**Kick-off: above-knee leg prosthesis**

We sell through prosthetists' workshops, and they want a complete left leg for active above-knee amputees: socket, electronically controlled knee, shank and foot. Their wearers fall on stairs and when sitting down, because simple knees give way. We plan 4,000 a year at a factory cost of about 2,000 dollars.

**Use**
- Wearer up to 136 kg, so 1,334 N on heel or toe. Aim for ISO 10328, level P6.
- The knee must resist 150 N m of bending from straight to 90 degrees, and bend at least 115 degrees for kneeling.
- 16 hours of walking on one charge. If the battery or electronics fail, the knee must not collapse.
- Stumps shrink during the day. The wearer must be able to take up 2 mm by hand, without removing the leg.
- Rain and splashes, from -10 to 40 °C.

**Size**
- At most 4 kg complete.
- Knee and shin at most 85 mm wide and 125 mm deep when straight, to pass under trousers.
- Knee centre to floor at most 520 mm for our shortest wearers, with 10 mm of height setting.

**Must fit**
- The workshops' modular parts: inverted-pyramid couplings with a 28 mm dome radius, 34 mm tubes, and four M6 screws on a 36 mm square. They align the leg with hand tools, and want 6 degrees each way at hip end and foot end.
- A shoe for a 25 cm foot.
- Their 12 V chargers, with a 5.5 x 2.1 mm plug.

**Our shop**
We are a precision metal and plastics maker. We cannot laminate carbon fibre, and we will not cut a mould for a single wearer; only the workshop's model of the limb is individual.

The designer's answer:

**What the wearer does to the knee**

Three cases size the leg. On stairs or when sitting down, the knee must resist 150 N m of bending. Kneeling puts the same moment on the end stop. With all the weight on the toe, 136 mm ahead of the load line, the shank sees 1,334 N × 0.136 m = 181 N m, which tries to straighten the knee.

I put the knee axis 5 mm behind the load line. Quiet standing then holds the knee straight with 1,334 N × 0.005 m = 6.7 N m and needs no power.

**Resisting 150 N m inside a trouser leg**

A friction drum of 30 mm radius with a coefficient of 0.3 needs 150 / (0.03 × 0.3) = 16.7 kN of pressing force, and its grip changes with wear and water. A rotary oil vane round the axle, 17.5 mm deep and 44 mm wide, needs only 92 bar. But its straight edges and corners must all seal, and it fills the knee head.

A linear oil damper has round seals and fits lengthwise in the shin. The wearer's hip moves the leg, so motors only turn valves.

The rod's eye sits 25 mm from the knee axis, 43 degrees above the rearward line when straight. The lower pivot is 195 mm below the axis. The lever is then 16.8 mm when straight and 18.7 mm at 90 degrees. Up to 90 degrees, the straight knee is the worst place: 150 / 0.01675 = 8.95 kN, and on a 25 mm bore (491 mm²) that is 182 bar, or about 185 with the reservoir's own pressure. A relief valve opens at 200 bar.

The stroke is 42.3 mm over 122 degrees. The crank's dead centre is at 133 degrees, beyond the stop. The price is a short lever near full bend: at 110 degrees it is 11.1 mm, and the relief valve lets go at 109 N m.

**Rod, cylinder and bushes**

The chromed 42CrMo4 rod carries 8.95 kN on 78 mm² of shaft, or 115 MPa; the crook beside the knee axle has an estimated 160. The cylinder is milled from 7075 with a 2.5 mm wall, whose mean hoop stress at 200 bar is 20 × 12.5 / 2.5 = 100 MPa. The lined eye bush has 8,950 / (8 × 10) = 112 MPa and the two pivot bushes 75 MPa each. The eye bush needs a wear test.

As the rod enters, it displaces 3.3 cm³ into a spring-loaded reservoir. The spring's pressure also helps the shank forward. The reservoir's piston has 5 mm of reserve travel, 1.6 cm³, for cold oil and losses.

**Two valves that need little power**

Bending and straightening each have a 6 mm rotary spool with opposed ports, so pressure does not push it sideways. I estimate 0.025 N m to turn one. A stock 150:1 gear motor gives 0.05 N m rated and 0.14 stalled, and turns the spool 90 degrees in 0.12 s at 750 degrees/s. This small stock motor also helps the cost.

One 18650 cell holds 3.6 V × 2.6 Ah = 9.4 Wh, so 16 hours allow about 0.6 W on average. It lies inside the hollow 25 mm axle, where it adds nothing to the depth. Over the axis caps the knee is 75 mm wide.

If the cell is lost, a 0.47 F capacitor closes the bending valve to its stance setting and opens the other. I estimate 0.2 J for both moves, of 0.7 J usable. But if the board itself dies, the bending valve stays where it is, and in swing that is open. Its spool needs a return spring that brings it to the stance setting without current; the spring, and a gear motor that it can drive backwards yet is strong enough to open the valve against it, have to be worked out and will cost some charge.

**A shin that is also a housing**

Carbon would be lightest, but we cannot laminate it. Milling the shin from a 75 × 112 × 292 mm block means buying 6.6 kg of aluminium and cutting most of it away. Pressure die casting cannot draw a core from an inside that is wider than its openings. Investment casting in A356 round a soluble core makes walls of 2 mm and pays at 4,000 a year, so the cost aim decides it.

The axle and pivot bores, the tube's bore and the stop's land are machined afterwards. The knee head, milled from 7075, turns on two sealed needle bearings. At full bend it lands on two laminate pads about 12.8 mm off its centre: 150 / 0.01275 = 11.8 kN. An 8 mm channel-shaped web carries that to both cheeks. The pads end the bend at 122 degrees. At 130, a socket tilted back 1.5 degrees or leaned 4 would meet the shin first. The 8 degrees given up leave room for 9.5 of backward tilt; the coupling has 7, about a centre 7 mm off the knee axis, which costs another 0.9 mm. When straight, an elastic buffer in the cylinder takes up first, then the head's nose lands on a third pad.

**A socket without a mould for each wearer**

The soft inner socket is drawn as hot polyethylene sheet over the limb's model. A frame of 5 mm polycarbonate sheet would be simplest, but its window has an estimated 26 MPa against a long-life strength of 7 to 10. A laminating shop therefore lays the frame up over the same model, in 5 mm of woven carbon fibre and epoxy. I take that to bear 100 MPa for as long, 100 / 26 = 3.8 times the need. The inner ply is glass, which keeps the aluminium anchor off the carbon, and the frame's rivets are stainless. A rigid shell alone could not follow the stump, so a hinged rear panel presses a foam pad through a window. A bought lace reel draws it in by about 2.7 mm at the pad.

The laminate's resin creeps under screws. Four steel spacers, as long as the 3.1 mm floor is thick, let the M6 screws clamp the steel adapter to an aluminium anchor, metal to metal. The anchor is bonded into the frame's neck.

Panel, dial boss and valve collar are series mouldings, made to one limb shape. The foam takes up a little, but the bond lines are only 0.3 mm thick. Other limbs need a range of sizes, or edges that the workshop can grind to the frame; neither is in the model yet.

**Foot and alignment**

A hinged ankle adds bearings and stores no energy. Carbon leaf springs do both jobs, and since we cannot make them I buy a complete size 25 module rated for 136 kg. It is bolted to a 7075 adapter with two M8 bolts. A skinned foam shell fills the shoe.

Hardened stainless pyramids are pressed into the knee head and foot adapter and cross-pinned. Four M8 set screws lock each, with 7 degrees of tilt. The 34 mm tube enters the shin 55 mm, and 40 mm is the least allowed.

**Leads and water**

The cylinder rocks only 6 degrees, so its leads cross near the pivot, where they hardly move, to a sealed plug on the shin wall. The board lies in a tray under a bonded lid and the motors under a sealed cover. Leads are potted where they pass through, and a rubber cover shuts the charging socket.

**Building and servicing it**

Gland nut, gland and buffer slide onto the rod from its threaded end, then the piston is screwed on. The damper is filled under vacuum and pinned to the head, and both are lowered into the shin. Axle and pivot screws follow from the sides, then top cover, cell and caps.

The workshop prises off the left cap to change the cell, loosens two M5 screws to set the height, and changes the taped heel wedge to suit the wearer.

**Check against the brief**

- *150 N m to 90 degrees:* the damper gives this at about 185 bar or less, provided that the relief valve, nominally 200, opens no more than 7% early. That tolerance has to be settled with its maker. Beyond 100 degrees the resistance fades.
- *Kneeling, 115 degrees:* met, with 122, also at full backward tilt; to be tested with full tilt and lean together.
- *136 kg wearer:* missed. On the toe, the clamp slit in the shin is estimated at 186 MPa against a yield of 185. The casting needs a thicker wall round the slit, to be worked out for daily walking and the P6 test; it adds some weight low on the leg. The socket frame's window, with 26 MPa, has its reserve in the laminate.
- *ISO 10328 P6:* missed by the shin's clamp slit, which has no reserve for the test. The laminate frame is to be tested.
- *Mass, 4 kg:* 3.9 kg estimated; to be weighed, since the steel receivers and the 0.82 kg frame are heavy choices, and the thicker clamp wall has to find room in the last 0.1 kg.
- *Size:* met: 75 mm wide, 112 mm deep, 469 mm from knee centre to floor.
- *Height setting:* met, 15 mm.
- *Alignment:* met at both couplings, 7 degrees, with a longer set screw on the side that opens.
- *Modular parts and charger:* met, with 28 mm domes, a 34 mm tube, four M6 on a 36 mm square and a 5.5 x 2.1 mm socket for 12 V.
- *Shoe:* met; the foot is about 250 mm long.
- *Stump shrinkage:* not shown yet. The pad travels about 2.7 mm for the 2 asked, so its 14 mm of foam may give 0.7 at most; if it gives more when measured, it must be firmer. Fit on unusual limbs to be tested.
- *Safe failure:* missed if the board dies in swing, as described under the valves; to be tested for a lost cell.
- *16 hours, rain:* to be tested.
- *-10 to 40 °C:* to be tested; cooling should take about half the oil reserve.
- *No mould for one wearer:* met for the two shells, which are formed over the limb's model; open for panel, dial boss and valve collar until their sizes are worked out.
- *Cost:* not costed; bought parts and shop hours have to be added up against the 2,000 dollars before release. The cast shin, stock motors and cell, bought foot and sheet-formed inner socket serve it; the frame's laminate from outside adds to it.

The model that follows still has the bending spool without its spring and the thin clamp wall. No leg goes to a wearer until both are put right.

design.py (build123d, millimetres) builds the pieces and their assembly, and ends with product, the parts list, where each made piece names the folder of its shop programs. Part 1 of 4:

FILE: design.py
"""Left above-knee prosthesis: suction socket, microprocessor hydraulic knee, tube adapter and leaf-spring foot."""
import math
from bisect import bisect
from functools import cache
from itertools import accumulate

from build123d import *


def sin(degrees):
    return math.sin(math.radians(degrees))


def cos(degrees):
    return math.cos(math.radians(degrees))


def tan(degrees):
    return math.tan(math.radians(degrees))


# Each link is drawn upright: x forward, y to the wearer's left, z toward the hip, the origin on the load line at the knee's height.
KNEE_HEIGHT = 175.5
KNEE_POSE, KNEE_RANGE = 14, 122  # at full bend a socket that is tilted back 7 degrees still clears the shin
AXIS_X = -5  # the knee axis lies behind the load line, so that standing holds it straight
SOCKET_FLEX = 4
LEAD_IN, DRAFT, MOULD_ROUND = 0.4, 1.5, 0.6

# Modular pyramid coupling, at the knee head and at the foot
DOME_R, DOME_Z = 28, 5  # the dome's centre lies one system height over the knee axis
PYRAMID_ROOT, PYRAMID_H, PYRAMID_NECK, PYRAMID_ROUND, PYRAMID_SLOPE = 25, 10, 12, 18.5, 14
PYRAMID_FILLET, STUD_D, STUD_L, STUD_PRESSED = 2.5, 20, 11.5, 0.05
STUD_END = PYRAMID_ROOT - STUD_L
LOCK_D, LOCK_L, LOCK_Z, LOCK_SPOT = 6, 35, 18, 8  # the cross pin that keys the pyramid, ISO 8752
PYRAMID_TILT, PYRAMID_TWIST = 7, 3
RECEIVER_D, TUBE_RECEIVER_D, RECEIVER_BORE = 38, 41, 25
RECEIVER_RIM, RECEIVER_FLOOR = 21.3, 36.5  # heights over the dome's centre
RECEIVER_POCKET, RECEIVER_CORNER = 25.6, 7
SET_SCREW_D, SET_SCREW_L, SET_SCREW_AT = 8, 12, 32
PLATE_D, PLATE_UNDER, PLATE_TOP, PLATE_ROUND = 67, 34, 41, 2.5
PLATE_SEAM_Z, PLATE_SEAM_W, PLATE_SEAM_D = 38, 0.9, 65.4  # the groove round the plate's rim
PLATE_POCKET_D, PLATE_POCKET_DEEP, PLATE_POCKET_AT, PLATE_POCKET_TURN = 12, 4.5, 25.5, 15
SINK_D = 13.5  # countersink for ISO 10642 M6
FOUR_HOLE = 36  # four-hole socket standard: M6 on a 36 mm square

# Socket: height, then the inner socket's outer radius at every 45 degrees from the front
LIMB = [
    (17, 10, 10, 10, 10, 10, 10, 10, 10),
    (20, 24, 24, 24, 24, 24, 25, 25, 24),
    (26, 36, 36, 36, 36, 36, 39, 38, 37),
    (35, 44, 44, 43, 43, 42, 47, 47, 45),
    (44, 48, 49, 47, 46, 45, 52, 53, 50),
    (58, 51, 52, 50, 50, 50, 59, 58, 53),
    (86, 54, 54, 54, 55, 58, 68, 63, 56),
    (117, 57, 58, 57, 59, 65, 72, 66, 59),
    (148, 60, 61, 60, 62, 69, 75, 69, 61),
    (180, 62, 64, 63, 65, 72, 77, 71, 63),
    (210, 65, 67, 66, 67, 74, 78, 72, 64),
    (241, 67, 69, 68, 69, 75, 79, 73, 65),
    (270, 69, 70, 70, 70, 77, 81, 74, 66),
    (282, 70, 71, 71, 71, 80, 86, 77, 67),
    (294, 71, 72, 72, 72, 87, 98, 82, 68),
    (312, 73, 73, 73, 73, 93, 111, 88, 70),
    (336, 75, 75, 74, 74, 97, 116, 92, 73),
    (360, 79, 81, 77, 76, 100, 119, 95, 76),
    (428, 83, 85, 81, 80, 104, 123, 99, 80),
]
LIMB_STEPS = [(17, 0.7), (20, 3), (26, 6), (44, 9), (120, 22), (200, 20), (250, 9), (275, 5), (305, 5), (350, 11), (428, 14)]
# The frame's lower end, inside: height, radius, slope
NECK = [(-26, 22.1, 22), (-6, 30.1, 22), (4, 33.9, 18), (14, 36.9, 17), (26, 41.7, 22)]
NECK_TOP, NECK_SHIFT, NECK_ROUND, FRAME_FLOOR = 37.5, -0.4, 0.5, 3.1  # the floor is faced flat for the adapter
SOCKET_Z = 48
ANCHOR_FLOOR, ANCHOR_RIM, ANCHOR_WALLS, ANCHOR_BOND, ANCHOR_HOLE, ANCHOR_WINDOW = 9, 24, (3, 1.2), 0.3, 37, 8
SPACER_D, SPACER_BORE, SPACER_HOLE = 10, 6.4, 10.2
INNER_WALL, FRAME_WALL, NEST_GAP, GLUE_GAP, BOSS_BOND = 2.3, 5, 0.3, 0.2, 0.3
FRAME_OUT = NEST_GAP + FRAME_WALL
# Trim lines and the window: angle from the front, height
BRIM = [(4, 336), (22, 339), (34, 347), (42, 360), (50, 374), (64, 393), (83, 413), (108, 421), (133, 416), (154, 401), (173, 378), (188, 362),
        (202, 352), (218, 341), (230, 340), (241, 346), (252, 351), (260, 345), (264, 329), (268, 312), (277, 306), (290, 312), (308, 321),
        (336, 330), (350, 333)]
FRAME_TRIM = [(5, 306), (15, 300), (25, 302), (31, 318), (37, 337), (55, 340), (94, 338), (125, 332), (150, 316), (168, 294), (185, 286), (210, 285),
              (225, 286), (232, 293), (234, 310), (236, 326), (242, 337), (251, 341), (258, 332), (261, 316), (267, 304), (279, 298), (288, 290),
              (301, 285), (314, 288), (328, 302), (339, 321), (349, 329), (358, 322)]
WINDOW = [(30, 263), (49, 256), (55, 232), (55, 187), (54, 140), (45, 107), (20, 93), (350, 89), (326, 93), (309, 104), (302, 124), (301, 168),
          (301, 206), (302, 233), (308, 246), (318, 250), (327, 245), (330, 229), (329, 184), (329, 149), (333, 130), (344, 124), (357, 130),
          (3, 151), (4, 185), (4, 231), (10, 254)]
WINDOW_BEVEL = 30
# The wall swells over two lace tubes, from the dial round the inner side to the panel's ear: height, and how far it stands out there
RIDGES = [(0, 0), (247, 0), (256, 0.8), (263, 2.3), (270, 0.3), (277, 2.3), (284, 0.4), (288, 0), (450, 0)]
# Angle, the ridges' share there, their climb, and the length over which the model falls back to the limb without an undercut
RIDGE_RUN = [(90, 0, 0, 50), (202, 0, 0, 12), (225, 0.2, 0, 12), (247, 1, 0, 12), (270, 1, 0, 18), (300, 1, 0, 45), (360, 1, 11, 55), (382, 0.2, 12, 40),
             (405, 0, 7, 50), (450, 0, 0, 50)]
RIDGED = (245, 303)  # the heights between which the wall swells
FURROWED = 0.7  # the share of the swelling by which the wall is laid thinner outside, between and beside the ridges
LACE_D, LACE_LEVELS, LINER_D, LINER_BORE = 1, (263, 277), 2.2, 1.3
LINER_ENDS, LINER_RISE, LINER_SLOT = (363, 233), 14, (21, 3.4)  # each tube climbs out through a slot over so many degrees
EYELET_AT, EYELET_D, EYELET_BORE, EYELET_LIP = 212, 4, 3, 0.8
DIAL_AT, DIAL_Z, DIAL_SEAT, DIAL_D, DIAL_BOSS, DIAL_BASE, DIAL_SUNK = 357, 285, 80, 35, 46, 30, 0.5
VALVE_AT, VALVE_Z, VALVE_FACES, VALVE_LEAN = 303, 66, 311, 10
VALVE_FLAT, VALVE_BOSS, VALVE_RIM, VALVE_D, VALVE_NECK, VALVE_BEAD = 2.5, 48, 13, 33, 24, 28.5
VALVE_FLANGE, GASKET_T, GASKET_SQUEEZED, COLLAR_WALL, COLLAR_LIP = 29, 1, 0.8, 3, 3.5
COLLAR_BORE, COLLAR_H, COLLAR_FLARE, DIAL_BOSS_H, DIAL_WELL = 39, 19, 5.5, 11, (22, 25)
# The rear panel's outline: angle, height
PANEL = [(228, 246), (228, 266), (228, 284), (222, 291), (205, 289), (185, 283), (165, 276), (145, 268), (121, 258), (107, 249), (103.5, 230), (103.5, 198),
         (103.5, 166), (107, 147), (125, 138), (150, 135), (174, 139), (184, 152), (186, 175), (186, 200), (188, 222), (196, 235), (208, 238), (222, 238)]
PANEL_WALL, PANEL_GAP = 3, [(90, 2.6), (112, 5), (135, 8), (155, 8.1), (175, 8.8), (200, 6.4), (225, 3.9), (400, 2.6), (450, 2.6)]  # angle, and the gap when slack
HINGE_AT, HINGE_R, HINGE_ARC, HINGE_T, HINGE_SQUEEZED = 90, 110, 24, 3, 2.8  # the panel's strap
PANEL_OPEN, PANEL_SHUT, PANEL_PER_TURN, PANEL_BEVEL = -10, 2.5, 10, 12
RIVET_ROWS, RIVET_TURN, RIVET_EDGE, RIVET_SINK, RIVET_SINK_D = (170, 226), 7.5, 10, 0.7, 9.2
RIVET_D, RIVET_WALL, RIVET_HEAD, RIVET_ROLL, RIVET_HOLE = 6, 0.5, 9, 8.5, 6.3  # tubular rivet DIN 7340
M5_WASHER, M6_WASHER, PANEL_BOSS = (5.3, 10, 1), (6.4, 12, 1.6), (12.6, 4.2)
PAD_AT, PAD_R, PAD_ARC, PAD_H, PAD_T, PAD_Z, PAD_WINDOW = 155, 76, 37, 96, 14, 198, (106, 62)

# Knee frame: height, back, widest line, front, half width, fullness behind and in front
SHIN = [
    (-273, -21, 0, 21, 20.5, 2, 2),
    (-262, -27, 0, 23.5, 23.5, 2.3, 2),
    (-250, -29, 0, 25, 24.5, 2.4, 2),
    (-230, -32, -1, 28, 26, 2.3, 2),
    (-211, -37, -3, 31, 27.5, 2.3, 2),
    (-193, -44, -5, 33, 29.5, 2.4, 2),
    (-175, -49, -8, 35, 31.5, 2.5, 2),
    (-140, -56, -13, 39, 34, 2.7, 2),
    (-116, -59, -16, 41, 35, 2.9, 2),
    (-99, -56, -15, 42, 35.5, 3, 2),
    (-78, -46, -11, 43, 35.5, 3, 2),
    (-55, -29, -3, 44, 35, 3, 2),
    (-35, -17, 2, 49, 35, 3, 1.9),
    (-18, -21, -4, 52, 35, 3.3, 2),
    (0, -27, -9, 53, 35, 3.8, 2),
    (12, -25.5, -7, 52, 34.5, 3.8, 2),
    (19, -20.5, -3, 50.5, 33.4, 3.6, 2),
    (24, -14, 0, 48, 32, 3.4, 2),
]
# The top cover goes on from the seam, over the kneecap's crown and up to a collar round the knee head
COVER = [SHIN[-2], (22, -17, -1, 49.3, 32.2, 3.5, 2), (24.3, -13.5, 0, 46.5, 30.4, 3.4, 2.1), (25.3, -11.5, 0, 41.5, 28.6, 3.3, 2.1),
         (25.7, -10, 0, 34.5, 27, 3.2, 2), (26.3, -8.5, 0, 28.5, 25.5, 3.2, 2), (27.5, -6, 0, 24, 24, 3.2, 2)]
COVER_WALL, COVER_OPENING = 2, 45.2
CREASE = [(-273, 0), (-200, 0), (-165, 1.1), (-120, 1.6), (-80, 1.5), (-55, 0.9), (-30, 0), (28, 0)]  # height, and the ridge along the calf's widest line
SHIN_WALL = 2
SEAM_Z = COVER[0][0]  # the top cover's lower edge
OPENING = [(25.6, -42), (28, -62), (28.7, -90), (25.5, -115), (14.5, -133), (0, -138)]  # half width and height of the opening behind
OPENING_FLARE = [(10, 1), (-28, 1), (-70, 1.25)]  # x, and how much wider it is there
CAP_R, CAP_TIP, CAP_TIP_R, CAP_PIP, CAP_SEAT, CAP_TOP = 15, 26.5, 3.5, 3, 33, 37.7
PIVOT_X, PIVOT_Z = AXIS_X, -195

# Knee axis
BEARING_BORE, BEARING_D, BEARING_W, NEEDLE_D, NEEDLES = 25, 32, 16, 2.5, 26  # sealed needle bearing HK2516-2RS
CHEEK, CHEEK_R, AXLE_BORE, AXLE_SCREW_Y, AXLE_SCREW_RISE = 23, 18, 21, 27.5, 45
AXLE_D = BEARING_BORE - 0.01
CHEEK_STRAP = [(32, 15), (27, 8), (27, -25), (33.5, -72)]  # the side walls thicken toward the cheeks: inner face, height
PIVOT_RIB_W, PIVOT_RIB_TOP = 13, -135
BARREL_R, HEAD_HALF, HEAD_BALL, HEAD_FILLET, SHOULDER_Z = 21, 22, 30.5, 6, 23.3
HEAD_STRETCH, NAPE_AT = 4, 22  # the ball is drawn out backward round the eye pin, and slopes down to the barrel at this angle
HEAD_BACK = BARREL_R + HEAD_STRETCH
THROAT_AT, BROW_AT = 20, 30  # between these angles the head's front flares from its barrel out to its nose
BEARING_Y, BEARING_SEAT = HEAD_HALF - 0.2, BEARING_D - 0.03
THRUST_D, THRUST_T = 39, 0.91
# The crank: the rod's eye lies inside the head's ball, behind and above the axis at full extension. Its dead centre is 90 degrees more than its rise
CRANK, CRANK_RISE, PIN_D, PIN_L, PIN_NOTCH, PIN_NOTCH_AT = 25, 43, 8, 28, 10, 25.7
PIN_PLAY = 0.03  # an f7 pin, as a wrapped bush asks
NOSE_R, NOSE_HALF, NOSE_UNDER, NOSE_FILLET = 31, 10, -13, 3.2  # the head's nose lands on the extension stop
LANDING_T, LANDING_BACK, LAND_HALF, LAND_H = 3, 18, 13, 0.6
FORK_W, FORK_R, FORK = 12, 3.5, [(-6.7, 26), (-5.5, 0)]  # floor and upper end of the slot, for the eye and for the shaft
STOP_W, STOP_T, STOP_Y, STOP_FROM, STOP_TO = 10, 3, 12.5, 8.5, 17  # the head's flat back lands on two pads, between these heights on it
WEB_BACK, WEB_FRONT, WEB_TOP, WEB_EDGE, WEB_BOTTOM, WEB_T, CORBEL_END = 10.5, 24.5, NOSE_UNDER - LANDING_T, -21, -51, 8, -46
WEB_FLANGE = 6  # the web is a channel, which carries the flexion stops' thrust across to both cheeks
WEB = [(WEB_BACK, WEB_BOTTOM), (WEB_BACK, WEB_EDGE), (LANDING_BACK - 1, WEB_TOP - LAND_H), (WEB_FRONT, WEB_TOP - LAND_H), (WEB_FRONT, WEB_TOP - WEB_FLANGE),
       (WEB_BACK + WEB_T, -31), (WEB_BACK + WEB_T, WEB_BOTTOM + WEB_FLANGE + 2), (WEB_FRONT, WEB_BOTTOM + WEB_FLANGE), (WEB_FRONT, WEB_BOTTOM)]
LIP_H, LIP_T, LIP_PLAY, LIP_END = 2.5, 1.2, 0.3, 15  # the top cover's spigot
CELL_D, CELL_L = 18.4, 68  # cell 18650 with its protection
CELL_PLUG, CELL_PLUG_X = (10, 4.6, 2), AXIS_X - 1
CAP_KINK, CAP_SLOPE, CAP_HOLLOW, LEAD_HOLE_X, LEAD_HOLE_D, CAP_SPIGOT = 13.5, 17, 3.4, 22, 5.5, 3

# Electronics
RAIL_IN, RAIL_OUT, TRAY_BOSS, TRAY_THREAD = 10.5, 17.5, 5.5, 5.1
RAIL_Y = (RAIL_IN + RAIL_OUT) / 2
CARRIER_X, TRAY_SCREW_Z, TRAY_SCREW_HOLE, TRAY_SCREW_SEAT = WEB_FRONT, -42, 3.2, 6.5
BOARD_X, BOARD_W, BOARD_TOP, BOARD_L, BOARD_T = 30.5, 38, 13, 72, 1.6
BOARD_EDGE = [(BOARD_W / 2, BOARD_TOP), (BOARD_W / 2, -30), (17, -49), (13.5, BOARD_TOP - BOARD_L)]
BOARD_SCREWS = [(side * RAIL_Y, z) for side in (-1, 1) for z in (9, -46.5)]
TRAY_X, TRAY_RIM, TRAY_WALL, TRAY_PLAY, LID_H, LID_BEVEL = 28.2, 32.5, 1.1, 0.3, 3.7, 1.6
HUMP_W, HUMP_TOP, HUMP_END, HUMP_H, HUMP_ROUND = 22, 4, -40.5, 7.9, 2.1  # the lid's room for beeper, vibration motor and reserve capacitor
RESERVE, RESERVE_Z = (3.5, 14, 21), -19.5
BEEPER_AT, SOUND_HOLE, MEMBRANE_D, MEMBRANE_T = (4.9, -34), 3, 8, 0.4
BOARD_PADS = {"cell": (14, -1), "angle": (-14, -1), "vibration": (-14, -22), "charge": (14, -34), "gauge": (-14, -34), "heat": (-14, -27.5),
              "flexion": (-8, -55), "extension": (8, -55), "reserve": (0, -42)}
LAMP_AT, PIPE_T, PIPE_TOP, PIPE_HEAD, PIPE_PLAY = (8.5, 8), 3, 25.5, (4.5, 1.1), 0.1
PIPE_X = TRAY_RIM + LID_H + 0.2
READER_H, READER_T, SCALE_W, SCALE_T = 12, 5.7, 6, 1
READER_X = AXIS_X + BARREL_R + SCALE_T + 0.5
BUZZ_D, BUZZ_T, BUZZ_Z = 10, 3, -3
DAMPER_PLUG, CHARGE_PLUG = (19, 9, 30), (4.8, 4.8, 22)
PLUG_SEAT, PLUG_SEAT_X, PLUG_SEAT_Y, PLUG_SEAT_Z = (12, 22), -7, 30.8, -108
JACK_X, JACK_Z, JACK_WELL, JACK_HEAD_H = -49, -183, 14, 2
FLAP_H, FLAP_WEB, FLAP_TAB, FLAP_STRAP, KEEPER_AT, KEEPER_D, KEEPER_BARB = 4, 1.4, 8, 5, 15, 3, 1.2  # the charge cover

# Tube clamp: 34 mm modular tube
TUBE_D, TUBE_BORE, TUBE_L, SPIGOT_L = 34, 29, 55, 30
SHIN_END, CLAMP_TOP = SHIN[0][0], -231
CLAMP_X, CLAMP_SCREWS, CLAMP_SEAT, CLAMP_SEAT_D, CLAMP_RUN_OUT, CLAMP_THREAD = -21.3, (-255.5, -243.8), 7.5, 10.5, 6.35, 12.8
TUBE_STOP_Z, TUBE_STOP_T = SHIN_END + TUBE_L + 0.4, 3.5
SLIT_W, SLIT_END, SLIT_ARM = 5, -235, 11

# Damper, along its own z
TRUNNION_Z = 2  # the lower pivot: the cylinder hangs low enough for the socket to clear it by over 3 mm at full bend
BODY_HALF, BODY_END, BODY_TOP, BODY_WAIST, BODY_CORNER = 15, -15, 131.5, -12.8, 6
TRUNNION_D, TRUNNION_Y, JOURNAL_D, PIVOT_BUSH_D, BUSH_L, BUSH_D, EYE_BUSH_L = 17, 17, 10, 12, 6, 10, 10
PIVOT_SEAT, PIVOT_HEAD, PIVOT_HEAD_H, PIVOT_KEY, PIVOT_RELIEF = 30.5, 16, 2, 4, 1.3
PIVOT_THREAD, PIVOT_THREAD_L, PIVOT_TAPPED, PIVOT_CORE_L, PIVOT_SHANK = 14, 5.3, 5.8, 7.3, 12.5
BORE, ROD_D, ROD_THREAD, BORE_FLOOR = 25, 10, 8, 54
ROD_LEAD_L, ROD_LEAD_AT = 0.8, 15  # leads the seals over the rod's shoulder
PISTON_L, PISTON_NOSE_D, PISTON_NOSE_L, SPANNER_PCD = 11, 20, 2.7, 14
PISTON_SEAL_Z, PISTON_GROOVE_D, PISTON_GROOVE_W = -4, 20.1, 2.15
WASHER_BORE, WASHER_D, WASHER_T, WASHER_SEAT = 8.1, 16, 3, 16.2  # the piston's washer, and the recess that centres it
BUFFER_T, BUFFER_D, BUFFER_BORE, BUFFER_SQUEEZE = 4, 20, 9.7, 0.8
GLAND_UNDER, GLAND_SEAT, GLAND_TOP, GLAND_THREAD, NUT_TOP, NUT_D, NUT_FLATS, NUT_FLANGE = 112.1, 121.5, 124.5, 27, 136.5, 29, 19, 1.5
NUT_NECK = 22
SEAL_D, SEAL_H, SEAL_GROOVE = 18, 5, 6  # rod seal 10 x 18 x 5
WIPER_Z, SEAL_LAND = 133.5, 3.5
EYE_R, EYE_W, EYE_FILLET = 7, 10.4, 3.5
CROOK_D, CROOK_FULL, CROOK_END, CROOK_PLAY = 16, 20, 34, 0.6  # under its eye the rod is thicker, and hollowed to pass the axle
BLOCK_BACK, BLOCK_UNDER, BLOCK_TOP, SPINE_BACK = -30.5, 26, 117, -25
BLOCK_STEP_Y, BLOCK_STEP_Z, BLOCK_STEP_R, BLOCK_BEVEL = -0.5, 78, 9, 3.5  # step and bevel leave room for the socket at full bend
SPOOL_X, SPOOL_Y, SPOOL_D, SPOOL_TOP, SPOOL_SEAL, SPOOL_SLOT, THRUST_H = -20.5, 7.5, 6, 59.5, 42.5, 3.6, 3.5
SPOOL_BORE, SPOOL_GROOVE_D, SPOOL_GROOVE_W, SPOOL_WINDOW, SPOOL_WINDOW_AT = 3.3, 4.3, 1.3, 3.2, 0.8
VALVE_TURN, METER_D, NOTCH_W, NOTCH_DEEP, NOTCH_TURN = 90, 2.5, 0.5, 0.55, 15
HOME_PIN_D, HOME_PIN_L, HOME_PIN_EDGE, HOME_PIN_TIP, HOME_PIN_Z = 2, 6, 0.2, 4.2, 35.3
HOME_TOP, HOME_FLOOR, HOME_BORE, HOME_CORNER = 38.5, 1, 6.8, 1.6
HOME_W = round((2 * (HOME_PIN_TIP - HOME_PIN_EDGE) + HOME_PIN_D) * sin(VALVE_TURN / 2), 1)
SLEEVE_D, SLEEVE_FIT_TOP, SLEEVE_NOSE, SLEEVE_TOP, CAGE_D, CAVITY_TOP = 10, 52, 7.8, 72.5, 5, 74
EASED_D, EASED_TOP = 6.02, 53  # the bore is wider where pressing closes it by 0.007
THRUST_SEAT = 8  # thrust bearing F3-8M
PORT_D, OUTLET_Z, LOWER_PORT_Z, UPPER_PORT_Z = 3, 47.5, 55.8, 109
GALLERY_D, GALLERY_AT, PORT_PLUG, GALLERY_PLUG = 4.2, (-18, 4.5), (4, 4), (5, 5.5)  # expander plugs: diameter, length
PLUG_D, PLUG_L, PLUG_SEAL_T, FILL_Z = 6, 6, 1, 68
CHECK_SEAT, BALL_D = 63.5, 4
THERMISTOR, THERMISTOR_Z = (1.5, 4, 10), 44  # on the wall that the throttled oil meets first
RELIEF_D, RELIEF_L, RELIEF_HEAD, RELIEF_HEAD_H = 5.5, 12, 7, 1
TANK_D, TANK_STOP, TANK_TOP, TANK_THREAD, TANK_CAP_L, TANK_CAP_FLOOR, TANK_CAP_D, TANK_CAP_H, TANK_KEY = 20, 46, 49.5, 22, 6, -2, 25, 3, 22
FLOAT_L, FLOAT_TOP, FLOAT_SPIGOT, FLOAT_WELL, SPRING_SEAT = 9, 41, (12, 4), (7, 5), 18.5  # the reservoir's piston, at full extension
TANK_SPRING = {"wire": 2.8, "outer": 18, "active_coils": 9.5, "free_length": 55}
CHECK_SPRING = {"wire": 0.3, "outer": 3.6, "active_coils": 9, "free_length": 11}
BRACKET_T, BRACKET_SCREWS, BRACKET_THREAD, MOTOR_SINK = 3.3, (-19.5, -24.3), 5.5, 1.7
CAN_WALL, CAN_PLAY, CAN_L, CAN_BEVEL, CAN_DRAFT = 1, 0.5, 35, 2.4, 0.6  # the motors' cover
MOTOR_W, MOTOR_H, MOTOR_L, MOTOR_HOLES, MOTOR_SHAFT, MOTOR_FLAT = 12, 10, 32, 9, 3, 2.5  # N20 gear motor
GROOVE_W, FINE_GROOVE_W, GROOVE_DEEP, FINE_GROOVE_DEEP = 2.65, 2, 1.7, 1.25  # for O-ring cords of 2 and 1.5
RUNNING, SPOOL_PLAY, PRESSED = 0.04, 0.006, 0.03

# Foot shell: sections fan round the heel. Instep point x, z; sole point x, z; inner and outer side; widest line (0 at the sole); fullness at the sole
FOOT = [
    (35, -363, -48.5, -359, -28, 28, 0.5, 2.2),
    (37, -364, -50.5, -360, -29.5, 29.5, 0.5, 2.2),
    (38.7, -367, -52, -366, -30, 30, 0.5, 2.2),
    (42, -373, -57, -392, -31, 31, 0.5, 2.2),
    (47, -380, -65, -422, -32, 32, 0.45, 2.3),
    (51, -386, -70, -442, -33, 33, 0.4, 2.5),
    (55, -390, -62, -455.5, -33, 34, 0.35, 2.7),
    (59, -394, -42, -460.5, -33, 35, 0.35, 3.2),
    (65, -399, -14, -460, -32, 36, 0.35, 3.7),
    (73, -405, 20, -459.5, -32, 38, 0.35, 3.7),
    (84, -415, 54, -461, -35, 41, 0.35, 3.5),
    (99, -426, 84, -466, -41, 44, 0.35, 3.6),
    (116, -433, 110, -469, -43, 45, 0.42, 3.6),
    (132, -437, 131, -469, -42, 45, 0.5, 3.4),
    (146, -438, 146, -468, -41, 44, 0.54, 3.4),
    (158, -439, 158, -466, -40, 43, 0.55, 3.4),
    (168, -440, 168, -463, -39, 42, 0.53, 3.6),
    (176, -443, 176, -460, -37, 40, 0.5, 3.6),
    (180, -447, 180, -456, -34, 37, 0.5, 3.6),
    (181, -451, 181, -452, -31, 34, 0.5, 3.6),
]
SHELL_WALL, SHELL_RIM = 5, 2.5
SOLE, SOLE_CORNERS = [(-62.2, 24.7), (-20, 25.7), (45, 25.7), (96, 33), (146, 29)], (24.5, 10)  # x and half width
HEEL_LIP_X, HEEL_LIP_Z, TOE_POCKET_X = -49, -431.5, 131  # the shell snaps over the heel cap and hugs the toe cap
# The toes swell out of the forefoot. From the big toe's side across to the little toe's: y, how far the tip lies back, and how deep the furrow is
TOES = [(-50, 10, 0), (-39, 8, 0), (-33, 4, 0), (-26, 2.5, 0), (-20, 3.5, 0.04), (-16, 6, 0.22), (-12, 9, 0.5), (-8, 4, 0.25), (-2, 0.5, 0.07), (2, 1.5, 0.1),
        (6, 4.5, 0.2), (12, 4.5, 0.1), (16, 7, 0.13), (20, 12, 0.22), (25, 14, 0.12), (28, 17, 0.14), (31, 22, 0.2), (36, 25, 0.08), (41, 29, 0.05), (50, 31, 0)]
# Along the foot: x, how much of the tips' fall and of the furrows has grown there, and the fullness of the top
TOE_GROWTH = [(0, 0, 0, 2.2), (95, 0, 0, 2.2), (118, 0.12, 0.04, 2.4), (135, 0.4, 0.3, 2.9), (152, 0.75, 0.75, 3.6), (168, 0.97, 1, 4), (182, 1, 1, 4)]
CLEFT_END, CLEFT_Y, CLEFT_W = 158, -12, 2.4
NAILS = [(164, -27, 15, 14), (170, -2, 8, 7), (166, 12, 7, 6.5), (157, 25, 6, 5.5), (147, 36, 5, 4.5)]  # x, y, length, width
NAIL_DEEP = 0.9
FOOT_DOME_Z = -313

# Foot adapter, from its dome's centre
FOOT_FLANGE, FOOT_FLANGE_UNDER, FOOT_LOW_D, FOOT_END, FOOT_BACK = 47, 12.5, 42, -40, -9
FOOT_FRONT = [(30, 14), (14.5, 8), (5, -28), (8, -34), (6, -42)]
FACET_AT, FACET_R, FACET_Z, FACET_L, FACET_LEAN = 52, 16.5, -10, 36, 9
FACET_PANEL, FACET_PANEL_R, FACET_PANEL_DEEP = [(5, -16.5), (15, -16.5), (12, 15), (-1.5, 15)], 2.5, 1.2
FOOT_BOLTS, FOOT_BOLT_D, FOOT_BOLT_L, FOOT_THREAD = (1, -21), 8, 30, 12.1
BACKING_T, BACKING_W, BACKING_L = 4.76, 24, 42
# Leaf springs: straight, turn and radius along the face on which they meet, then the thickness at both ends of each straight.
LEAF_W, LEAF_TOP, LEAF_BEND = 44, -301, 32
FOREFOOT_T, BALL_T, COUPLING_T, HEEL_T, TIP_T = 8, 5, 5.5, 5, 4
UPRIGHT = [(52, -18, LEAF_BEND), (7, 86, LEAF_BEND)]
FOREFOOT = [*UPRIGHT, (117.5, 22, 58), (10, 0, 0)]
FOREFOOT_TAPER = [(FOREFOOT_T, FOREFOOT_T), (FOREFOOT_T, FOREFOOT_T), (FOREFOOT_T, BALL_T), (TIP_T, TIP_T)]
COUPLING, COUPLING_TAPER = [*UPRIGHT, (54, 0, 0)], [(-COUPLING_T, -COUPLING_T), (-COUPLING_T, -COUPLING_T), (-HEEL_T, -HEEL_T)]
HEEL, HEEL_TAPER = [(28, 47, 58), (29, 0, 0)], [(HEEL_T, HEEL_T), (4.5, TIP_T)]
BASE_T, BASE_START, BASE_TOE_W = 3.5, (-54, -454.6), 58
BASE = [(96, -8, 20), (56, 8, 20 + BASE_T), (34, 0, 0)]
TOE_SLIT, TOE_SLIT_W, HEEL_SCREW_AT, HEEL_SCREW_Y, HEEL_NUT_D = 58, 5, 11, 10.5, 9
HEEL_NUT_FLATS, HEEL_NUT_H, HEEL_ROUND, TOE_ROUND, POCKET_PLAY = 16, 2.5, 20, 6, 0.2
BALL_PAD_BACK, ARCH_PAD, ARCH_PAD_W, ARCH_PAD_GAP = 90, (26, 42), 40, 5
WEDGE_W, WEDGE_FRONT, WEDGE_BACK = 25, -12, -30

THIGH = Pos(0, 0, KNEE_HEIGHT) * Rot(0, -90, 0)
HEAD = THIGH * Pos(AXIS_X, 0, 0)  # the knee head is drawn round the axis
SHANK = HEAD * Rot(0, KNEE_POSE, 0) * Pos(-AXIS_X, 0, 0)
SOCKET = THIGH * Pos(0, 0, SOCKET_Z) * Rot(0, -SOCKET_FLEX, 0)
UP = Align.CENTER, Align.CENTER, Align.MIN
DOWN = Align.CENTER, Align.CENTER, Align.MAX


def blend(rows, at):
    """The row at a station between the given ones, on curves that never overshoot them."""
    rates = [[(v - u) / (b[0] - a[0]) for u, v in zip(a, b)] for a, b in zip(rows, rows[1:])]
    k = min(max(bisect([row[0] for row in rows], at) - 1, 0), len(rows) - 2)
    start, end = ([2 * p * q / (p + q) if p * q > 0 else 0 for p, q in zip(rates[max(i - 1, 0)], rates[min(i, len(rates) - 1)])] for i in (k, k + 1))
    h = rows[k + 1][0] - rows[k][0]
    t = (at - rows[k][0]) / h
    return [(1 + 2 * t) * (1 - t) ** 2 * a + t * (1 - t) ** 2 * h * p + t * t * (3 - 2 * t) * b + t * t * (t - 1) * h * q
            for a, b, p, q in zip(rows[k], rows[k + 1], start, end)][1:]


def even(rows, count):
    """So many rows at even steps along the surface: a loft through uneven sections bulges."""
    run = [0, *accumulate(math.hypot(b[0] - a[0], max(abs(v - u) for u, v in zip(a[1:], b[1:]))) for a, b in zip(rows, rows[1:]))]
    return [blend([(s, *row) for s, row in zip(run, rows)], run[-1] * i / (count - 1)) for i in range(count)]


def loop(points):
    """A closed, smooth line through the points."""
    return Wire([Edge.make_spline([Vector(p) for p in points], periodic=True, parameters=list(range(len(points) + 1)))])


def hull(rings):
    """A smooth solid through rings of points."""
    return Solid.make_loft([loop(ring) for ring in rings])


def closed(skin):
    """The solid inside faces that meet edge to edge."""
    shell = Shell(skin)
    return Solid(shell if Solid(shell).volume > 0 else -shell)


def oval(low, mid, high, half, n_low, n_high, count=5):
    """Points (along, across) round a section that is widest at mid. n: 2 an ellipse, 4 nearly square."""
    quarters = []
    for reach, n in ((low - mid, n_low), (high - mid, n_high)):
        fine = [(mid + reach * abs(cos(a)) ** (2 / n), half * sin(a) ** (2 / n)) for a in range(91)]
        run = [0, *accumulate(math.dist(a, b) for a, b in zip(fine, fine[1:]))]
        quarters.append([blend([(s, *p) for s, p in zip(run, fine)], run[-1] * k / count) for k in range(count + 1)])
    side = quarters[0] + quarters[1][-2::-1]
    return side + [(u, -v) for u, v in side[-2:0:-1]]


def boss(d, start, end, mode=Mode.ADD):
    """A round feature along z, at each place in force."""
    with Locations((0, 0, min(start, end))):
        Cylinder(d / 2, abs(end - start), align=UP, mode=mode)


def bore(d, start, end):
    boss(d, start, end, Mode.SUBTRACT)


def cored(d, start, end):
    """A moulded hole along z, which narrows from its start, at each place in force."""
    radii = d / 2, d / 2 - abs(end - start) * tan(DRAFT / 2)
    with Locations((0, 0, min(start, end))):
        Cone(*(radii if start < end else radii[::-1]), abs(end - start), align=UP, mode=Mode.SUBTRACT)


def drilled(d, depth, point=118):
    """A blind hole down from each place in force, with the drill's point."""
    bore(d, -depth, 0)
    with Locations((0, 0, -depth)):
        Cone(0, d / 2, d / 2 / tan(point / 2), align=DOWN, mode=Mode.SUBTRACT)


def mouth(d, size=LEAD_IN):
    """The lead-in of a hole that opens at each place in force."""
    Cone(d / 2, d / 2 + size, size, align=DOWN, mode=Mode.SUBTRACT)


def groove(root, middle, width):
    place = Plane.XY.offset(middle - width / 2)
    add(Solid.make_cylinder(root / 2 + 6, width, place) - Solid.make_cylinder(root / 2, width, place), mode=Mode.SUBTRACT)


def lead_in(*rims, size=LEAD_IN):
    """Chamfers the round edges given as (diameter, z)."""
    circles = edges().filter_by(GeomType.CIRCLE)
    chamfer([e for e in circles if any(abs(e.radius - d / 2) + (e.arc_center - Vector(0, 0, z)).length < 1e-4 for d, z in rims)], size)


def hex_socket(flats, z, depth):
    with BuildSketch(Plane.XY.offset(z), mode=Mode.PRIVATE) as key:
        RegularPolygon(flats / 2, 6, major_radius=False)
    extrude(key.sketch, -depth, mode=Mode.SUBTRACT)


def ring(inside, outside, length):
    with BuildPart() as piece:
        boss(outside, 0, length)
        bore(inside, 0, length)
    return piece.part


def curved_strip(radius, arc, height, thickness):
    with BuildPart() as strip:
        with BuildSketch(Plane.XZ.rotated((0, 0, -arc / 2))):
            with Locations((radius + thickness / 2, 0)):
                Rectangle(thickness, height)
        revolve(axis=Axis.Z, revolution_arc=arc)
    return strip.part


def side_face(side, y, x=0.0, z=0.0):
    """The plane at that distance to one side, looking outward."""
    return Plane((x, side * y, z), x_dir=(1, 0, 0), z_dir=(0, side, 0))


def back_face(x, y=0.0, z=0.0):
    """The plane that looks backward."""
    return Plane((x, y, z), x_dir=(0, 1, 0), z_dir=(-1, 0, 0))


# ---------------------------------------------------------------- socket

def polar(radius, angle, z):
    return Vector(radius * cos(angle), radius * sin(angle), z)


def limb_radius(angle, z):
    radii = blend(LIMB, z)
    k, f = divmod(angle % 360 / 45, 1)
    a, b, c, d = (radii[(int(k) + i) % 8] for i in (-1, 0, 1, 2))
    return b + f * (c - a) / 2 + f * f * (a - 2.5 * b + 2 * c - d / 2) + f ** 3 * (1.5 * (b - c) + (d - a) / 2)


def on_limb(angle, z, out=0.0):
    """A point that stands so far off the inner socket's outside."""
    def at(a, h):
        return polar(limb_radius(a, h), a, h)
    normal = (at(angle + 3, z) - at(angle - 3, z)).cross(at(angle, z + 2) - at(angle, max(z - 2, LIMB[0][0])))
    return at(angle, z) + normal.normalized() * out


def limb_ring(z, out):
    return [on_limb(angle, z, out) for angle in AROUND]


def sleeve(rings):
    """A solid through rings round the limb, with level ends."""
    first, last = ([Vector(p.X, p.Y, ring[0].Z) for p in ring] for ring in (rings[0], rings[-1]))
    return hull([first, *rings[1:-1], last])


def facing(angle, radius, z=0.0):
    """The upright plane that looks outward at that angle; its y is the socket's z."""
    return Plane(polar(radius, angle, z), x_dir=polar(1, angle + 90, 0), z_dir=polar(1, angle, 0))


def touching(angle, z, out=0.0):
    """The plane that touches the limb at a place; its x runs round the limb."""
    across = on_limb(angle + 8, z) - on_limb(angle - 8, z)
    return Plane(on_limb(angle, z, out), x_dir=across, z_dir=across.cross(on_limb(angle, z + 2) - on_limb(angle, z - 2)))


def on_frame(angle, z, out=0.0):
    """A point that stands so far off the frame's inside, which swells over the lace tubes; outside, the swelling has a ridge for each."""
    share, climb, fall = blend(RIDGE_RUN, (angle - AROUND[0]) % 360 + AROUND[0])
    swelling, cut = [*RIDGES[:4], RIDGES[5], (LACE_LEVELS[1] + fall, 0), RIDGES[-1]], FURROWED * (out > 0)
    rise = share * (cut * blend(RIDGES, z)[0] + (1 - cut) * blend(swelling, z)[0])
    z += climb * math.exp(-((z - LACE_LEVELS[1]) / 90) ** 4)
    return on_limb(angle, z, NEST_GAP + rise + out)


AROUND = [90 + 22.5 * k for k in range(16)]
VALVE = Plane(on_limb(VALVE_AT, VALVE_Z, -VALVE_FLAT), x_dir=polar(1, VALVE_FACES + 90, 0), z_dir=polar(1, VALVE_FACES, -tan(VALVE_LEAN)))
DIAL = facing(DIAL_AT, DIAL_SEAT, DIAL_Z)
PAD = touching(PAD_AT, PAD_Z)
PANEL_FACES = facing((min(PANEL)[0] + max(PANEL)[0]) / 2, 0, PAD_Z).location  # the panel's own axes
HINGE_FOOT, HINGE_TOP = (on_limb(HINGE_AT, z, FRAME_OUT + 0.1) for z in RIVET_ROWS)
HINGE_PITCH = (HINGE_TOP - HINGE_FOOT).length
HINGE_OUT = touching(HINGE_AT, PAD_Z).x_dir.cross(HINGE_TOP - HINGE_FOOT).normalized()
HINGE = Plane(HINGE_FOOT - HINGE_OUT * HINGE_R, HINGE_OUT, HINGE_TOP - HINGE_FOOT).location * Rot(0, 0, RIVET_TURN)  # the strap curves about its z
EYELETS = [touching(EYELET_AT, z, FRAME_OUT + blend(PANEL_GAP, EYELET_AT)[0] + PANEL_WALL / 2) for z in LACE_LEVELS]
LINER_SLOTS = [Plane(on_frame(a, z, -LINER_D / 2), polar(1, a + 90, 0), polar(1, a, 0))
               for a in (LINER_ENDS[0] - LINER_RISE / 2 + 1, LINER_ENDS[1] + LINER_RISE / 2 - 1) for z in LACE_LEVELS]
SOCKET_END = Plane(Rot(0, SOCKET_FLEX, 0) * Pos(0, 0, DOME_Z + PLATE_TOP - SOCKET_Z))


def rivet_row(side):
    """Where two rivets pass the strap's inner face, in the strap's own axes."""
    return [facing(side * RIVET_TURN, HINGE_R, height).location for height in (0, HINGE_PITCH)]


FRAME_RIVETS = [HINGE * place * Pos(0, 0, RIVET_SINK - FRAME_WALL) for place in rivet_row(-1)]  # at their flanges
PANEL_RIVETS = [HINGE * place for place in rivet_row(1)]
FRAME_STACK, PANEL_STACK = FRAME_WALL - RIVET_SINK + HINGE_SQUEEZED, HINGE_SQUEEZED + PANEL_BOSS[1]


def limb_stations():
    """Heights of the limb's sections, close together where it curves."""
    heights = [LIMB[0][0]]
    while heights[-1] < LIMB[-1][0]:
        heights.append(heights[-1] + blend(LIMB_STEPS, heights[-1])[0])
    return heights


@cache
def limb(out):
    """The limb's model, grown by out, with the valve's flat."""
    with BuildPart() as model:
        add(sleeve([limb_ring(z, out) for z in limb_stations()]))
        with Locations(VALVE.offset(min(out, 0))):
            Box(90, 150, 20, align=UP, mode=Mode.SUBTRACT)
    return model.part

def trim_line(points, radius):
    """A trim line all round the socket, carried out to that radius."""
    lap = [(a + turn, z) for turn in (-360, 0, 360) for a, z in points]
    angles = [a + (b - a) * k / 2 for (a, _), (b, _) in zip(points, lap[len(points) + 1:]) for k in range(2)]
    spots = [(a, blend(lap, a)[0]) for a in angles]
    near = [polar(80, a, z) for a, z in spots]
    run = [0, *accumulate((q - p).length for p, q in zip(near, near[1:] + near[:1]))]
    return Edge.make_spline([polar(radius, a, z) for a, z in spots], periodic=True, parameters=run)


def below(shell, points):
    """What is left of a shell under a trim line."""
    def lengths(radius):
        line = trim_line(points, radius)
        marks = [0, *(line.param_at_point(polar(radius, *point)) for point in points[1:]), 1]
        return [line.trim(start, end) for start, end in zip(marks, marks[1:])]
    knife = Shell([Face.make_surface_from_curves(*ends) for ends in zip(lengths(45), lengths(145))])
    return min(shell.split(knife, keep=Keep.ALL), key=lambda s: s.center().Z)


def wedge(outline):
    """All that lies within an outline of (angle, height), seen from the limb's axis; it widens outward, for the mould."""
    angle = (min(outline)[0] + max(outline)[0]) / 2
    near = [polar(75, a, z) for a, z in outline]
    run = [0, *accumulate((q - p).length for p, q in zip(near, near[1:] + near[:1]))]
    slopes = [tan(PANEL_BEVEL) * Vector(a - b, h - k).normalized().X for (a, h), (b, k) in zip(outline[-1:] + outline, outline[1:] + outline[:1])]
    ends = [[facing(angle, far).from_local_coords((far * tan(a - angle), z + slope * (far / cos(a - angle) - 85))) for (a, z), slope in zip(outline, slopes)]
            for far in (28, 115)]
    rims = [Edge.make_spline(end, periodic=True, parameters=run) for end in ends]
    return closed([Face.make_surface_from_curves(*rims), *(Face(Wire([rim])) for rim in rims)])


def make_inner_socket():
    with BuildPart() as socket:
        add(below(limb(0) - limb(-INNER_WALL), BRIM))
        with Locations(VALVE):
            Cylinder(VALVE_NECK / 2 + 0.25, 12, mode=Mode.SUBTRACT)
    return socket.part


@cache
def necked_limb(wall, floored=True):
    """The model over which the frame is formed, grown by wall: the inner socket, drawn out to a neck round the anchor."""
    middle = Vector(NECK_SHIFT, NECK_SHIFT, 0)
    neck = [[middle + polar(radius + wall * cos(slope), a, z - wall * sin(slope)) for a in AROUND] for z, radius, slope in even(NECK, 10)]
    start, end = RIDGED
    heights = ([NECK_TOP + (start - NECK_TOP) * (k / 10 + (k / 20) ** 2) / 3 for k in range(21)], [start + (end - start) * k / 26 for k in range(27)],
               range(end, LIMB[-1][0], 7))
    lower, ridged, upper = ([[on_frame(a, z, wall) for a in AROUND] for z in stretch] for stretch in heights)
    top = [Vector(p.X, p.Y, upper[-1][0].Z) for p in upper[-1]]
    skin = [face for rings in (neck + lower, ridged, [*upper[:-1], top]) for face in Shell.make_loft([loop(points) for points in rings]).faces()]
    with BuildPart() as model:
        add(closed([*skin, Face(loop(neck[0])), Face(loop(top))]))
        if floored:
            split(bisect_by=SOCKET_END.offset(FRAME_FLOOR - wall))
            fillet(faces().sort_by(Axis.Z)[0].edges(), NECK_ROUND + wall)
        with Locations(VALVE.offset(wall)):
            Box(90, 150, 20, align=UP, mode=Mode.SUBTRACT)
    return model.part


def window_edges(*heights):
    """Lines round the U-shaped window's bevelled edge, so far over the wall's inside."""
    near = [polar(75, a, z) for a, z in WINDOW]
    line = Edge.make_spline(near, periodic=True)
    spots = [(math.degrees(math.atan2(p.Y, p.X)), p.Z) for p in line.positions([k / 90 for k in range(90)])]
    rulings = []
    for before, here, after in zip(spots[-1:] + spots, spots, spots[1:] + spots[:1]):
        out = on_limb(*here, 1) - on_limb(*here)
        rulings.append((on_limb(*here, NEST_GAP), out + out.cross(on_limb(*after) - on_limb(*before)).normalized() * tan(WINDOW_BEVEL)))
    return [loop([foot + slant * height for foot, slant in rulings]).edge() for height in heights]


def make_socket_frame():
    with BuildPart() as frame:
        shell = below(necked_limb(FRAME_WALL) - necked_limb(0), FRAME_TRIM)
        add(max(shell.split(Face.make_surface_from_curves(*window_edges(-2, FRAME_WALL + 3)), keep=Keep.ALL), key=lambda s: s.volume))
        split(bisect_by=SOCKET_END)
        with BuildSketch(*LINER_SLOTS):
            SlotOverall(*LINER_SLOT)
        extrude(amount=2 * FRAME_WALL, both=True, mode=Mode.SUBTRACT)
        with BuildSketch(PAD):  # the pad's window has round ends, so that no corner starts a crack
            SlotOverall(*PAD_WINDOW, rotation=90)
        extrude(amount=14, both=True, mode=Mode.SUBTRACT)
        with Locations(SOCKET_END):
            with GridLocations(FOUR_HOLE, FOUR_HOLE, 2, 2):
                bore(SPACER_HOLE, -1, FRAME_FLOOR + 0.3)
        with Locations(*FRAME_RIVETS):
            bore(RIVET_HOLE, 0, FRAME_WALL + 1)
            bore(RIVET_SINK_D, -3, 0)
        with Locations(VALVE):
            bore(VALVE_NECK + 1, -2, FRAME_WALL + 1)
    return frame.part


def make_floor_spacer():
    # The adapter's screws are tightened on these, metal to metal, so that no plastic creeps under them
    return ring(SPACER_BORE, SPACER_D, FRAME_FLOOR)


def liner_path(z):
    """A lace tube's middle: out of the dial's boss, along its ridge under the frame's wall, and out toward the panel's ear."""
    start, end = LINER_ENDS
    angles = [start + (end - start) * k / 40 for k in range(41)]
    return [on_frame(a, z, -LINER_D / 2 - GLUE_GAP) + polar((FRAME_WALL + LINER_D) * max(1 - min(start - a, a - end) / LINER_RISE, 0) ** 2, a, 0) for a in angles]


def make_lace_tube(z):
    path = Wire([Edge.make_spline(liner_path(z))])
    with BuildPart() as tube:
        with BuildSketch(Plane(path @ 0, z_dir=path % 0)):
            Circle(LINER_D / 2)
            Circle(LINER_BORE / 2, mode=Mode.SUBTRACT)
        sweep(path=path, is_frenet=True)
    return tube.part


def frame_under(place, lift=0.0):
    """The frame with its glue line, as a piece that is bonded on at that place meets it."""
    return place.location.inverse() * necked_limb(FRAME_WALL + BOSS_BOND + lift, floored=False)


def dial_boss_blank():
    with BuildPart() as blank:
        Cone(DIAL_BOSS / 2 + 1, DIAL_D / 2 + 0.5, DIAL_BOSS_H, align=DOWN)
        bore(DIAL_BASE + 0.3, -DIAL_SUNK, 0)
        with BuildSketch():  # both lace tubes end in this well
            with Locations((0, -3)):
                RectangleRounded(*DIAL_WELL, 9)
        extrude(amount=-DIAL_BOSS_H, taper=2 * DRAFT, mode=Mode.SUBTRACT)
    return blank.part


def make_dial_boss():
    with BuildPart() as seat:
        add(dial_boss_blank())
        add(frame_under(DIAL), mode=Mode.SUBTRACT)
    return seat.part


def collar_blank():
    with BuildPart() as blank:
        with Locations((0, 0, VALVE_RIM)):
            Cone(VALVE_BOSS / 2 - 0.5 + COLLAR_FLARE, VALVE_BOSS / 2 - 0.5, COLLAR_H, align=DOWN)
        fillet(edges().sort_by(Axis.Z)[-1], 2.5)
        cored(COLLAR_BORE, VALVE_RIM, VALVE_RIM - COLLAR_LIP)
        cored(COLLAR_BORE + 3, VALVE_RIM, VALVE_RIM - 1.5)
    return blank.part


def collar_room():
    """The hollow under the collar's lip."""
    foot = VALVE_BOSS / 2 - 0.5 + COLLAR_FLARE - COLLAR_WALL
    with BuildPart() as room:
        with Locations((0, 0, VALVE_RIM - COLLAR_LIP)):
            Cone(foot, foot - COLLAR_FLARE * (1 - COLLAR_LIP / COLLAR_H), COLLAR_H - COLLAR_LIP, align=DOWN)
        fillet(edges().sort_by(Axis.Z)[-1], 1.5)
    return room.part


def make_valve_collar():
    with BuildPart() as collar:
        add(collar_blank())
        add(collar_room(), mode=Mode.SUBTRACT)
        add(frame_under(VALVE), mode=Mode.SUBTRACT)
    return collar.part


def make_valve_gasket():
    return ring(VALVE_NECK, VALVE_FLANGE, GASKET_T)


@cache
def panel_form(out):
    """A body round the socket whose skin lies so far off the panel's inside."""
    return sleeve([[on_limb(a, z, FRAME_OUT + blend(PANEL_GAP, a)[0] + out) for a in AROUND] for z in range(102, 325, 6)])


def panel_bosses():
    """Flat seats for strap and washers, with flanks low enough to leave the mould."""
    d, high = PANEL_BOSS
    with BuildPart() as seat:
        with BuildSketch(Plane.XZ):
            Polygon((0, 0), (d / 2, 0), (d / 2 + high / 2 * tan(63), high / 2), (d / 2, high), (0, high), align=None)
        revolve(axis=Axis.Z)
    return [place * Pos(0, 0, HINGE_SQUEEZED) * seat.part for place in PANEL_RIVETS]


def make_rear_panel():
    # Hinged at its outer edge: the lace draws its ear round the socket like a belt, and its firm pad, 50 x 96, goes 3 mm into the inner socket
    laid = PANEL_FACES.inverse()
    with BuildPart() as panel:
        add(laid * wedge(PANEL))
        add(laid * panel_form(PANEL_WALL), mode=Mode.INTERSECT)
        add(laid * panel_form(0), mode=Mode.SUBTRACT)
        add([laid * seat for seat in panel_bosses()])
        with Locations(*(laid * plane.location for plane in EYELETS)):
            bore(EYELET_D, -PANEL_WALL, PANEL_WALL)
        with Locations(*(laid * place for place in PANEL_RIVETS)):
            bore(RIVET_HOLE, 0, PANEL_STACK + 1)
    return panel.part


def pad_outline():
    """The pad's edge: angle from its middle, and height."""
    half = math.radians(PAD_ARC) * PAD_R / 2
    return [(math.degrees(across / PAD_R), z) for z, across in oval(-PAD_H / 2, 0, PAD_H / 2, half, 2.6, 2.6, 12)]


def make_pressure_pad():
    with BuildPart() as pad:
        add(curved_strip(PAD_R, PAD_ARC + 4, PAD_H + 4, PAD_T))
        add(hull([[(far, far * tan(angle), z) for angle, z in pad_outline()] for far in (PAD_R - PAD_T, PAD_R + 2 * PAD_T)]), mode=Mode.INTERSECT)
    return pad.part


def make_panel_hinge():
    # A polyurethane flexure with two rivets in the frame and two in the panel. It bends over the 14 mm that are free between them: 2 % of strain when open
    with BuildPart() as strap:
        with Locations((0, 0, HINGE_PITCH / 2)):
            add(curved_strip(HINGE_R, HINGE_ARC, HINGE_PITCH + 2 * RIVET_EDGE, HINGE_T))
        with Locations(*rivet_row(-1), *rivet_row(1)):
            bore(RIVET_D, -1, HINGE_T + 1)
    return strap.part


PLATE_POCKETS = [polar(PLATE_POCKET_AT, turn + side * PLATE_POCKET_TURN, 0) for turn in (0, 90, 180, 270) for side in (1, -1)]
ANCHOR = Pos(NECK_SHIFT, NECK_SHIFT, 0)
ANCHOR_SEAT = Plane(ANCHOR.inverse() * SOCKET_END.offset(FRAME_FLOOR).location)


def anchor_blank():
    """The anchor as turned: a cup that follows the frame's neck."""
    outside = [(blend(NECK, z)[0] - ANCHOR_BOND, z) for z in (-2, 4, ANCHOR_FLOOR, 15, ANCHOR_RIM)]
    inside = [(blend(NECK, z)[0] - ANCHOR_BOND - wall, z) for z, wall in zip((ANCHOR_FLOOR, ANCHOR_RIM), ANCHOR_WALLS)]
    with BuildPart() as blank:
        with BuildSketch(Plane.XZ):
            Polygon((ANCHOR_HOLE / 2, outside[0][1]), *outside, *reversed(inside), (ANCHOR_HOLE / 2, ANCHOR_FLOOR), align=None)
            fillet(vertices().sort_by_distance((*inside[0], 0))[0], 1.5)
        revolve(axis=Axis.Z)
    return blank.part


def make_anchor_plate():
    # Bonded all round into the neck with polyurethane, so that the frame's floor carries nothing: 150 N m is 1.7 MPa in the bond
    with BuildPart() as anchor:
        add(anchor_blank())
        split(bisect_by=ANCHOR_SEAT)
        with Locations(ANCHOR_SEAT):
            with GridLocations(FOUR_HOLE, FOUR_HOLE, 2, 2):
                bore(6, 0, ANCHOR_RIM)
            with Locations(*PLATE_POCKETS):
                bore(ANCHOR_WINDOW, 0, ANCHOR_RIM)
    return anchor.part


# ---------------------------------------------------------------- pyramid couplings, each drawn round its dome's centre

def set_screw_places():
    """The outer ends of the four set screws, whose tips lie flat on the pyramid."""
    tip = PYRAMID_NECK / 2 + (SET_SCREW_AT - PYRAMID_ROOT) * tan(PYRAMID_SLOPE)
    return [Rot(0, 0, turn) * Pos(tip, 0, SET_SCREW_AT) * Rot(0, 90 + PYRAMID_SLOPE, 0) * Pos(0, 0, SET_SCREW_L) for turn in (0, 90, 180, 270)]


LOCK = side_face(1, LOCK_L / 2, 0, LOCK_Z).location


def dome_from(foot):
    """The dome from that height up."""
    with BuildPart() as dome:
        Sphere(DOME_R)
        boss(3 * DOME_R, foot, PYRAMID_ROOT, Mode.INTERSECT)
    return dome.part


def pyramid_seat():
    """The bored seat of a pyramid, and its pin's spot-faced hole from the left, in the dome at each place in force."""
    with Locations((0, 0, PYRAMID_ROOT)):
        bore(STUD_D, -STUD_L, 0)
        mouth(STUD_D)
    with Locations(LOCK):
        bore(LOCK_D, -LOCK_L, 0)
        bore(LOCK_SPOT, 0, DOME_R)


def pyramid_flank():
    """What is cut away beside one face of the pyramid, seen along that face."""
    high = PYRAMID_H + 2
    with BuildSketch(mode=Mode.PRIVATE) as waste:
        with Locations((PYRAMID_NECK / 2, PYRAMID_ROOT)):
            Polygon((0, 0), (STUD_D / 2 + 1, 0), (STUD_D / 2 + 1, high), (high * tan(PYRAMID_SLOPE), high), align=None)
        fillet(vertices().sort_by(Axis.X)[0], PYRAMID_FILLET)
    return waste.sketch


def pyramid_blank():
    """The pyramid as turned and ground."""
    face = PYRAMID_ROOT + 0.3
    with BuildPart() as blank:
        boss(STUD_D + STUD_PRESSED, STUD_END, face)
        boss(PYRAMID_ROUND, face, PYRAMID_ROOT + PYRAMID_H)
        fillet(edges().filter_by(GeomType.CIRCLE).filter_by_position(Axis.Z, face, face).sort_by(SortBy.RADIUS)[0], 0.6)
        lead_in((STUD_D + STUD_PRESSED, STUD_END))
    return blank.part


def make_pyramid():
    # Hardened stainless steel: the toe's moment bends its rounded neck with 175 MPa. It is held square by its faces and pressed straight down
    # onto its seat's floor, then keyed by the cross pin, which bears 26 kN against the 9 kN that the set screws pull with
    with BuildPart() as pyramid:
        add(pyramid_blank())
        for turn in (0, 90, 180, 270):
            extrude(Plane.XZ.rotated((0, 0, turn)) * pyramid_flank(), STUD_D, both=True, mode=Mode.SUBTRACT)
        with Locations(LOCK):
            bore(LOCK_D, -LOCK_L, 0)
    return pyramid.part


def receiver_hollow(floor, top):
    """Seat, pocket and threads that take a pyramid."""
    Sphere(DOME_R, mode=Mode.SUBTRACT)
    bore(RECEIVER_BORE, 0, top)
    with BuildSketch(mode=Mode.PRIVATE) as pocket:
        RectangleRounded(RECEIVER_POCKET, RECEIVER_POCKET, RECEIVER_CORNER)
    extrude(pocket.sketch, floor, mode=Mode.SUBTRACT)
    with Locations(*set_screw_places()):
        bore(SET_SCREW_D, -9, 3)


def make_socket_adapter():
    # Both receivers are hardened stainless steel: the set screws spread them with 560 MPa
    with BuildPart() as adapter:
        boss(RECEIVER_D, RECEIVER_RIM, PLATE_UNDER)
        boss(PLATE_D, PLATE_UNDER, PLATE_TOP)
        shoulder = edges().filter_by(GeomType.CIRCLE).filter_by_position(Axis.Z, PLATE_UNDER, PLATE_UNDER).sort_by(SortBy.RADIUS)
        fillet(shoulder[0], 1)
        fillet(edges().sort_by_distance((PLATE_D / 2, 0, PLATE_UNDER)).filter_by(GeomType.CIRCLE)[0], PLATE_ROUND)
        lead_in((RECEIVER_D, RECEIVER_RIM))
        groove(PLATE_SEAM_D, PLATE_SEAM_Z, PLATE_SEAM_W)
        receiver_hollow(PLATE_TOP, PLATE_TOP)
        with Locations(*PLATE_POCKETS):
            bore(PLATE_POCKET_D, PLATE_TOP - PLATE_POCKET_DEEP, PLATE_TOP)
        with Locations(Plane.XY.offset(PLATE_UNDER).rotated((180, 0, 0))):
            with GridLocations(FOUR_HOLE, FOUR_HOLE, 2, 2):
                bore(6.6, -8, 0)
                bore(SINK_D, 0, PLATE_UNDER - RECEIVER_RIM)
                mouth(6.6, (SINK_D - 6.6) / 2)
    return adapter.part


def make_tube_receiver():
    shoulder = SHIN_END - FOOT_DOME_Z
    with BuildPart() as receiver:
        with BuildSketch(Plane.XZ):
            Polygon((0, RECEIVER_RIM), (RECEIVER_D / 2 + 0.5, RECEIVER_RIM), (TUBE_RECEIVER_D / 2, RECEIVER_RIM + 1), (TUBE_RECEIVER_D / 2, shoulder - 2),
                    (RECEIVER_D / 2 + 0.5, shoulder), (0, shoulder), align=None)
        revolve(axis=Axis.Z)
        boss(TUBE_BORE - 0.1, shoulder, shoulder + SPIGOT_L)
        lead_in((TUBE_BORE - 0.1, shoulder + SPIGOT_L), size=0.8)
        receiver_hollow(RECEIVER_FLOOR, shoulder + SPIGOT_L)
    return receiver.part


def make_tube():
    with BuildPart() as tube:
        add(ring(TUBE_BORE, TUBE_D - RUNNING, TUBE_L))
        lead_in((TUBE_D - RUNNING, TUBE_L), size=0.8)
    return tube.part


# ---------------------------------------------------------------- knee

def shin_ring(z, back, mid, *section):
    """A section of the knee frame; on both sides it stands out to the crease."""
    return [(x, y + math.copysign(blend(CREASE, z)[0], y) * (abs(x - mid) < 1), z) for x, y in oval(back, mid, *section)]
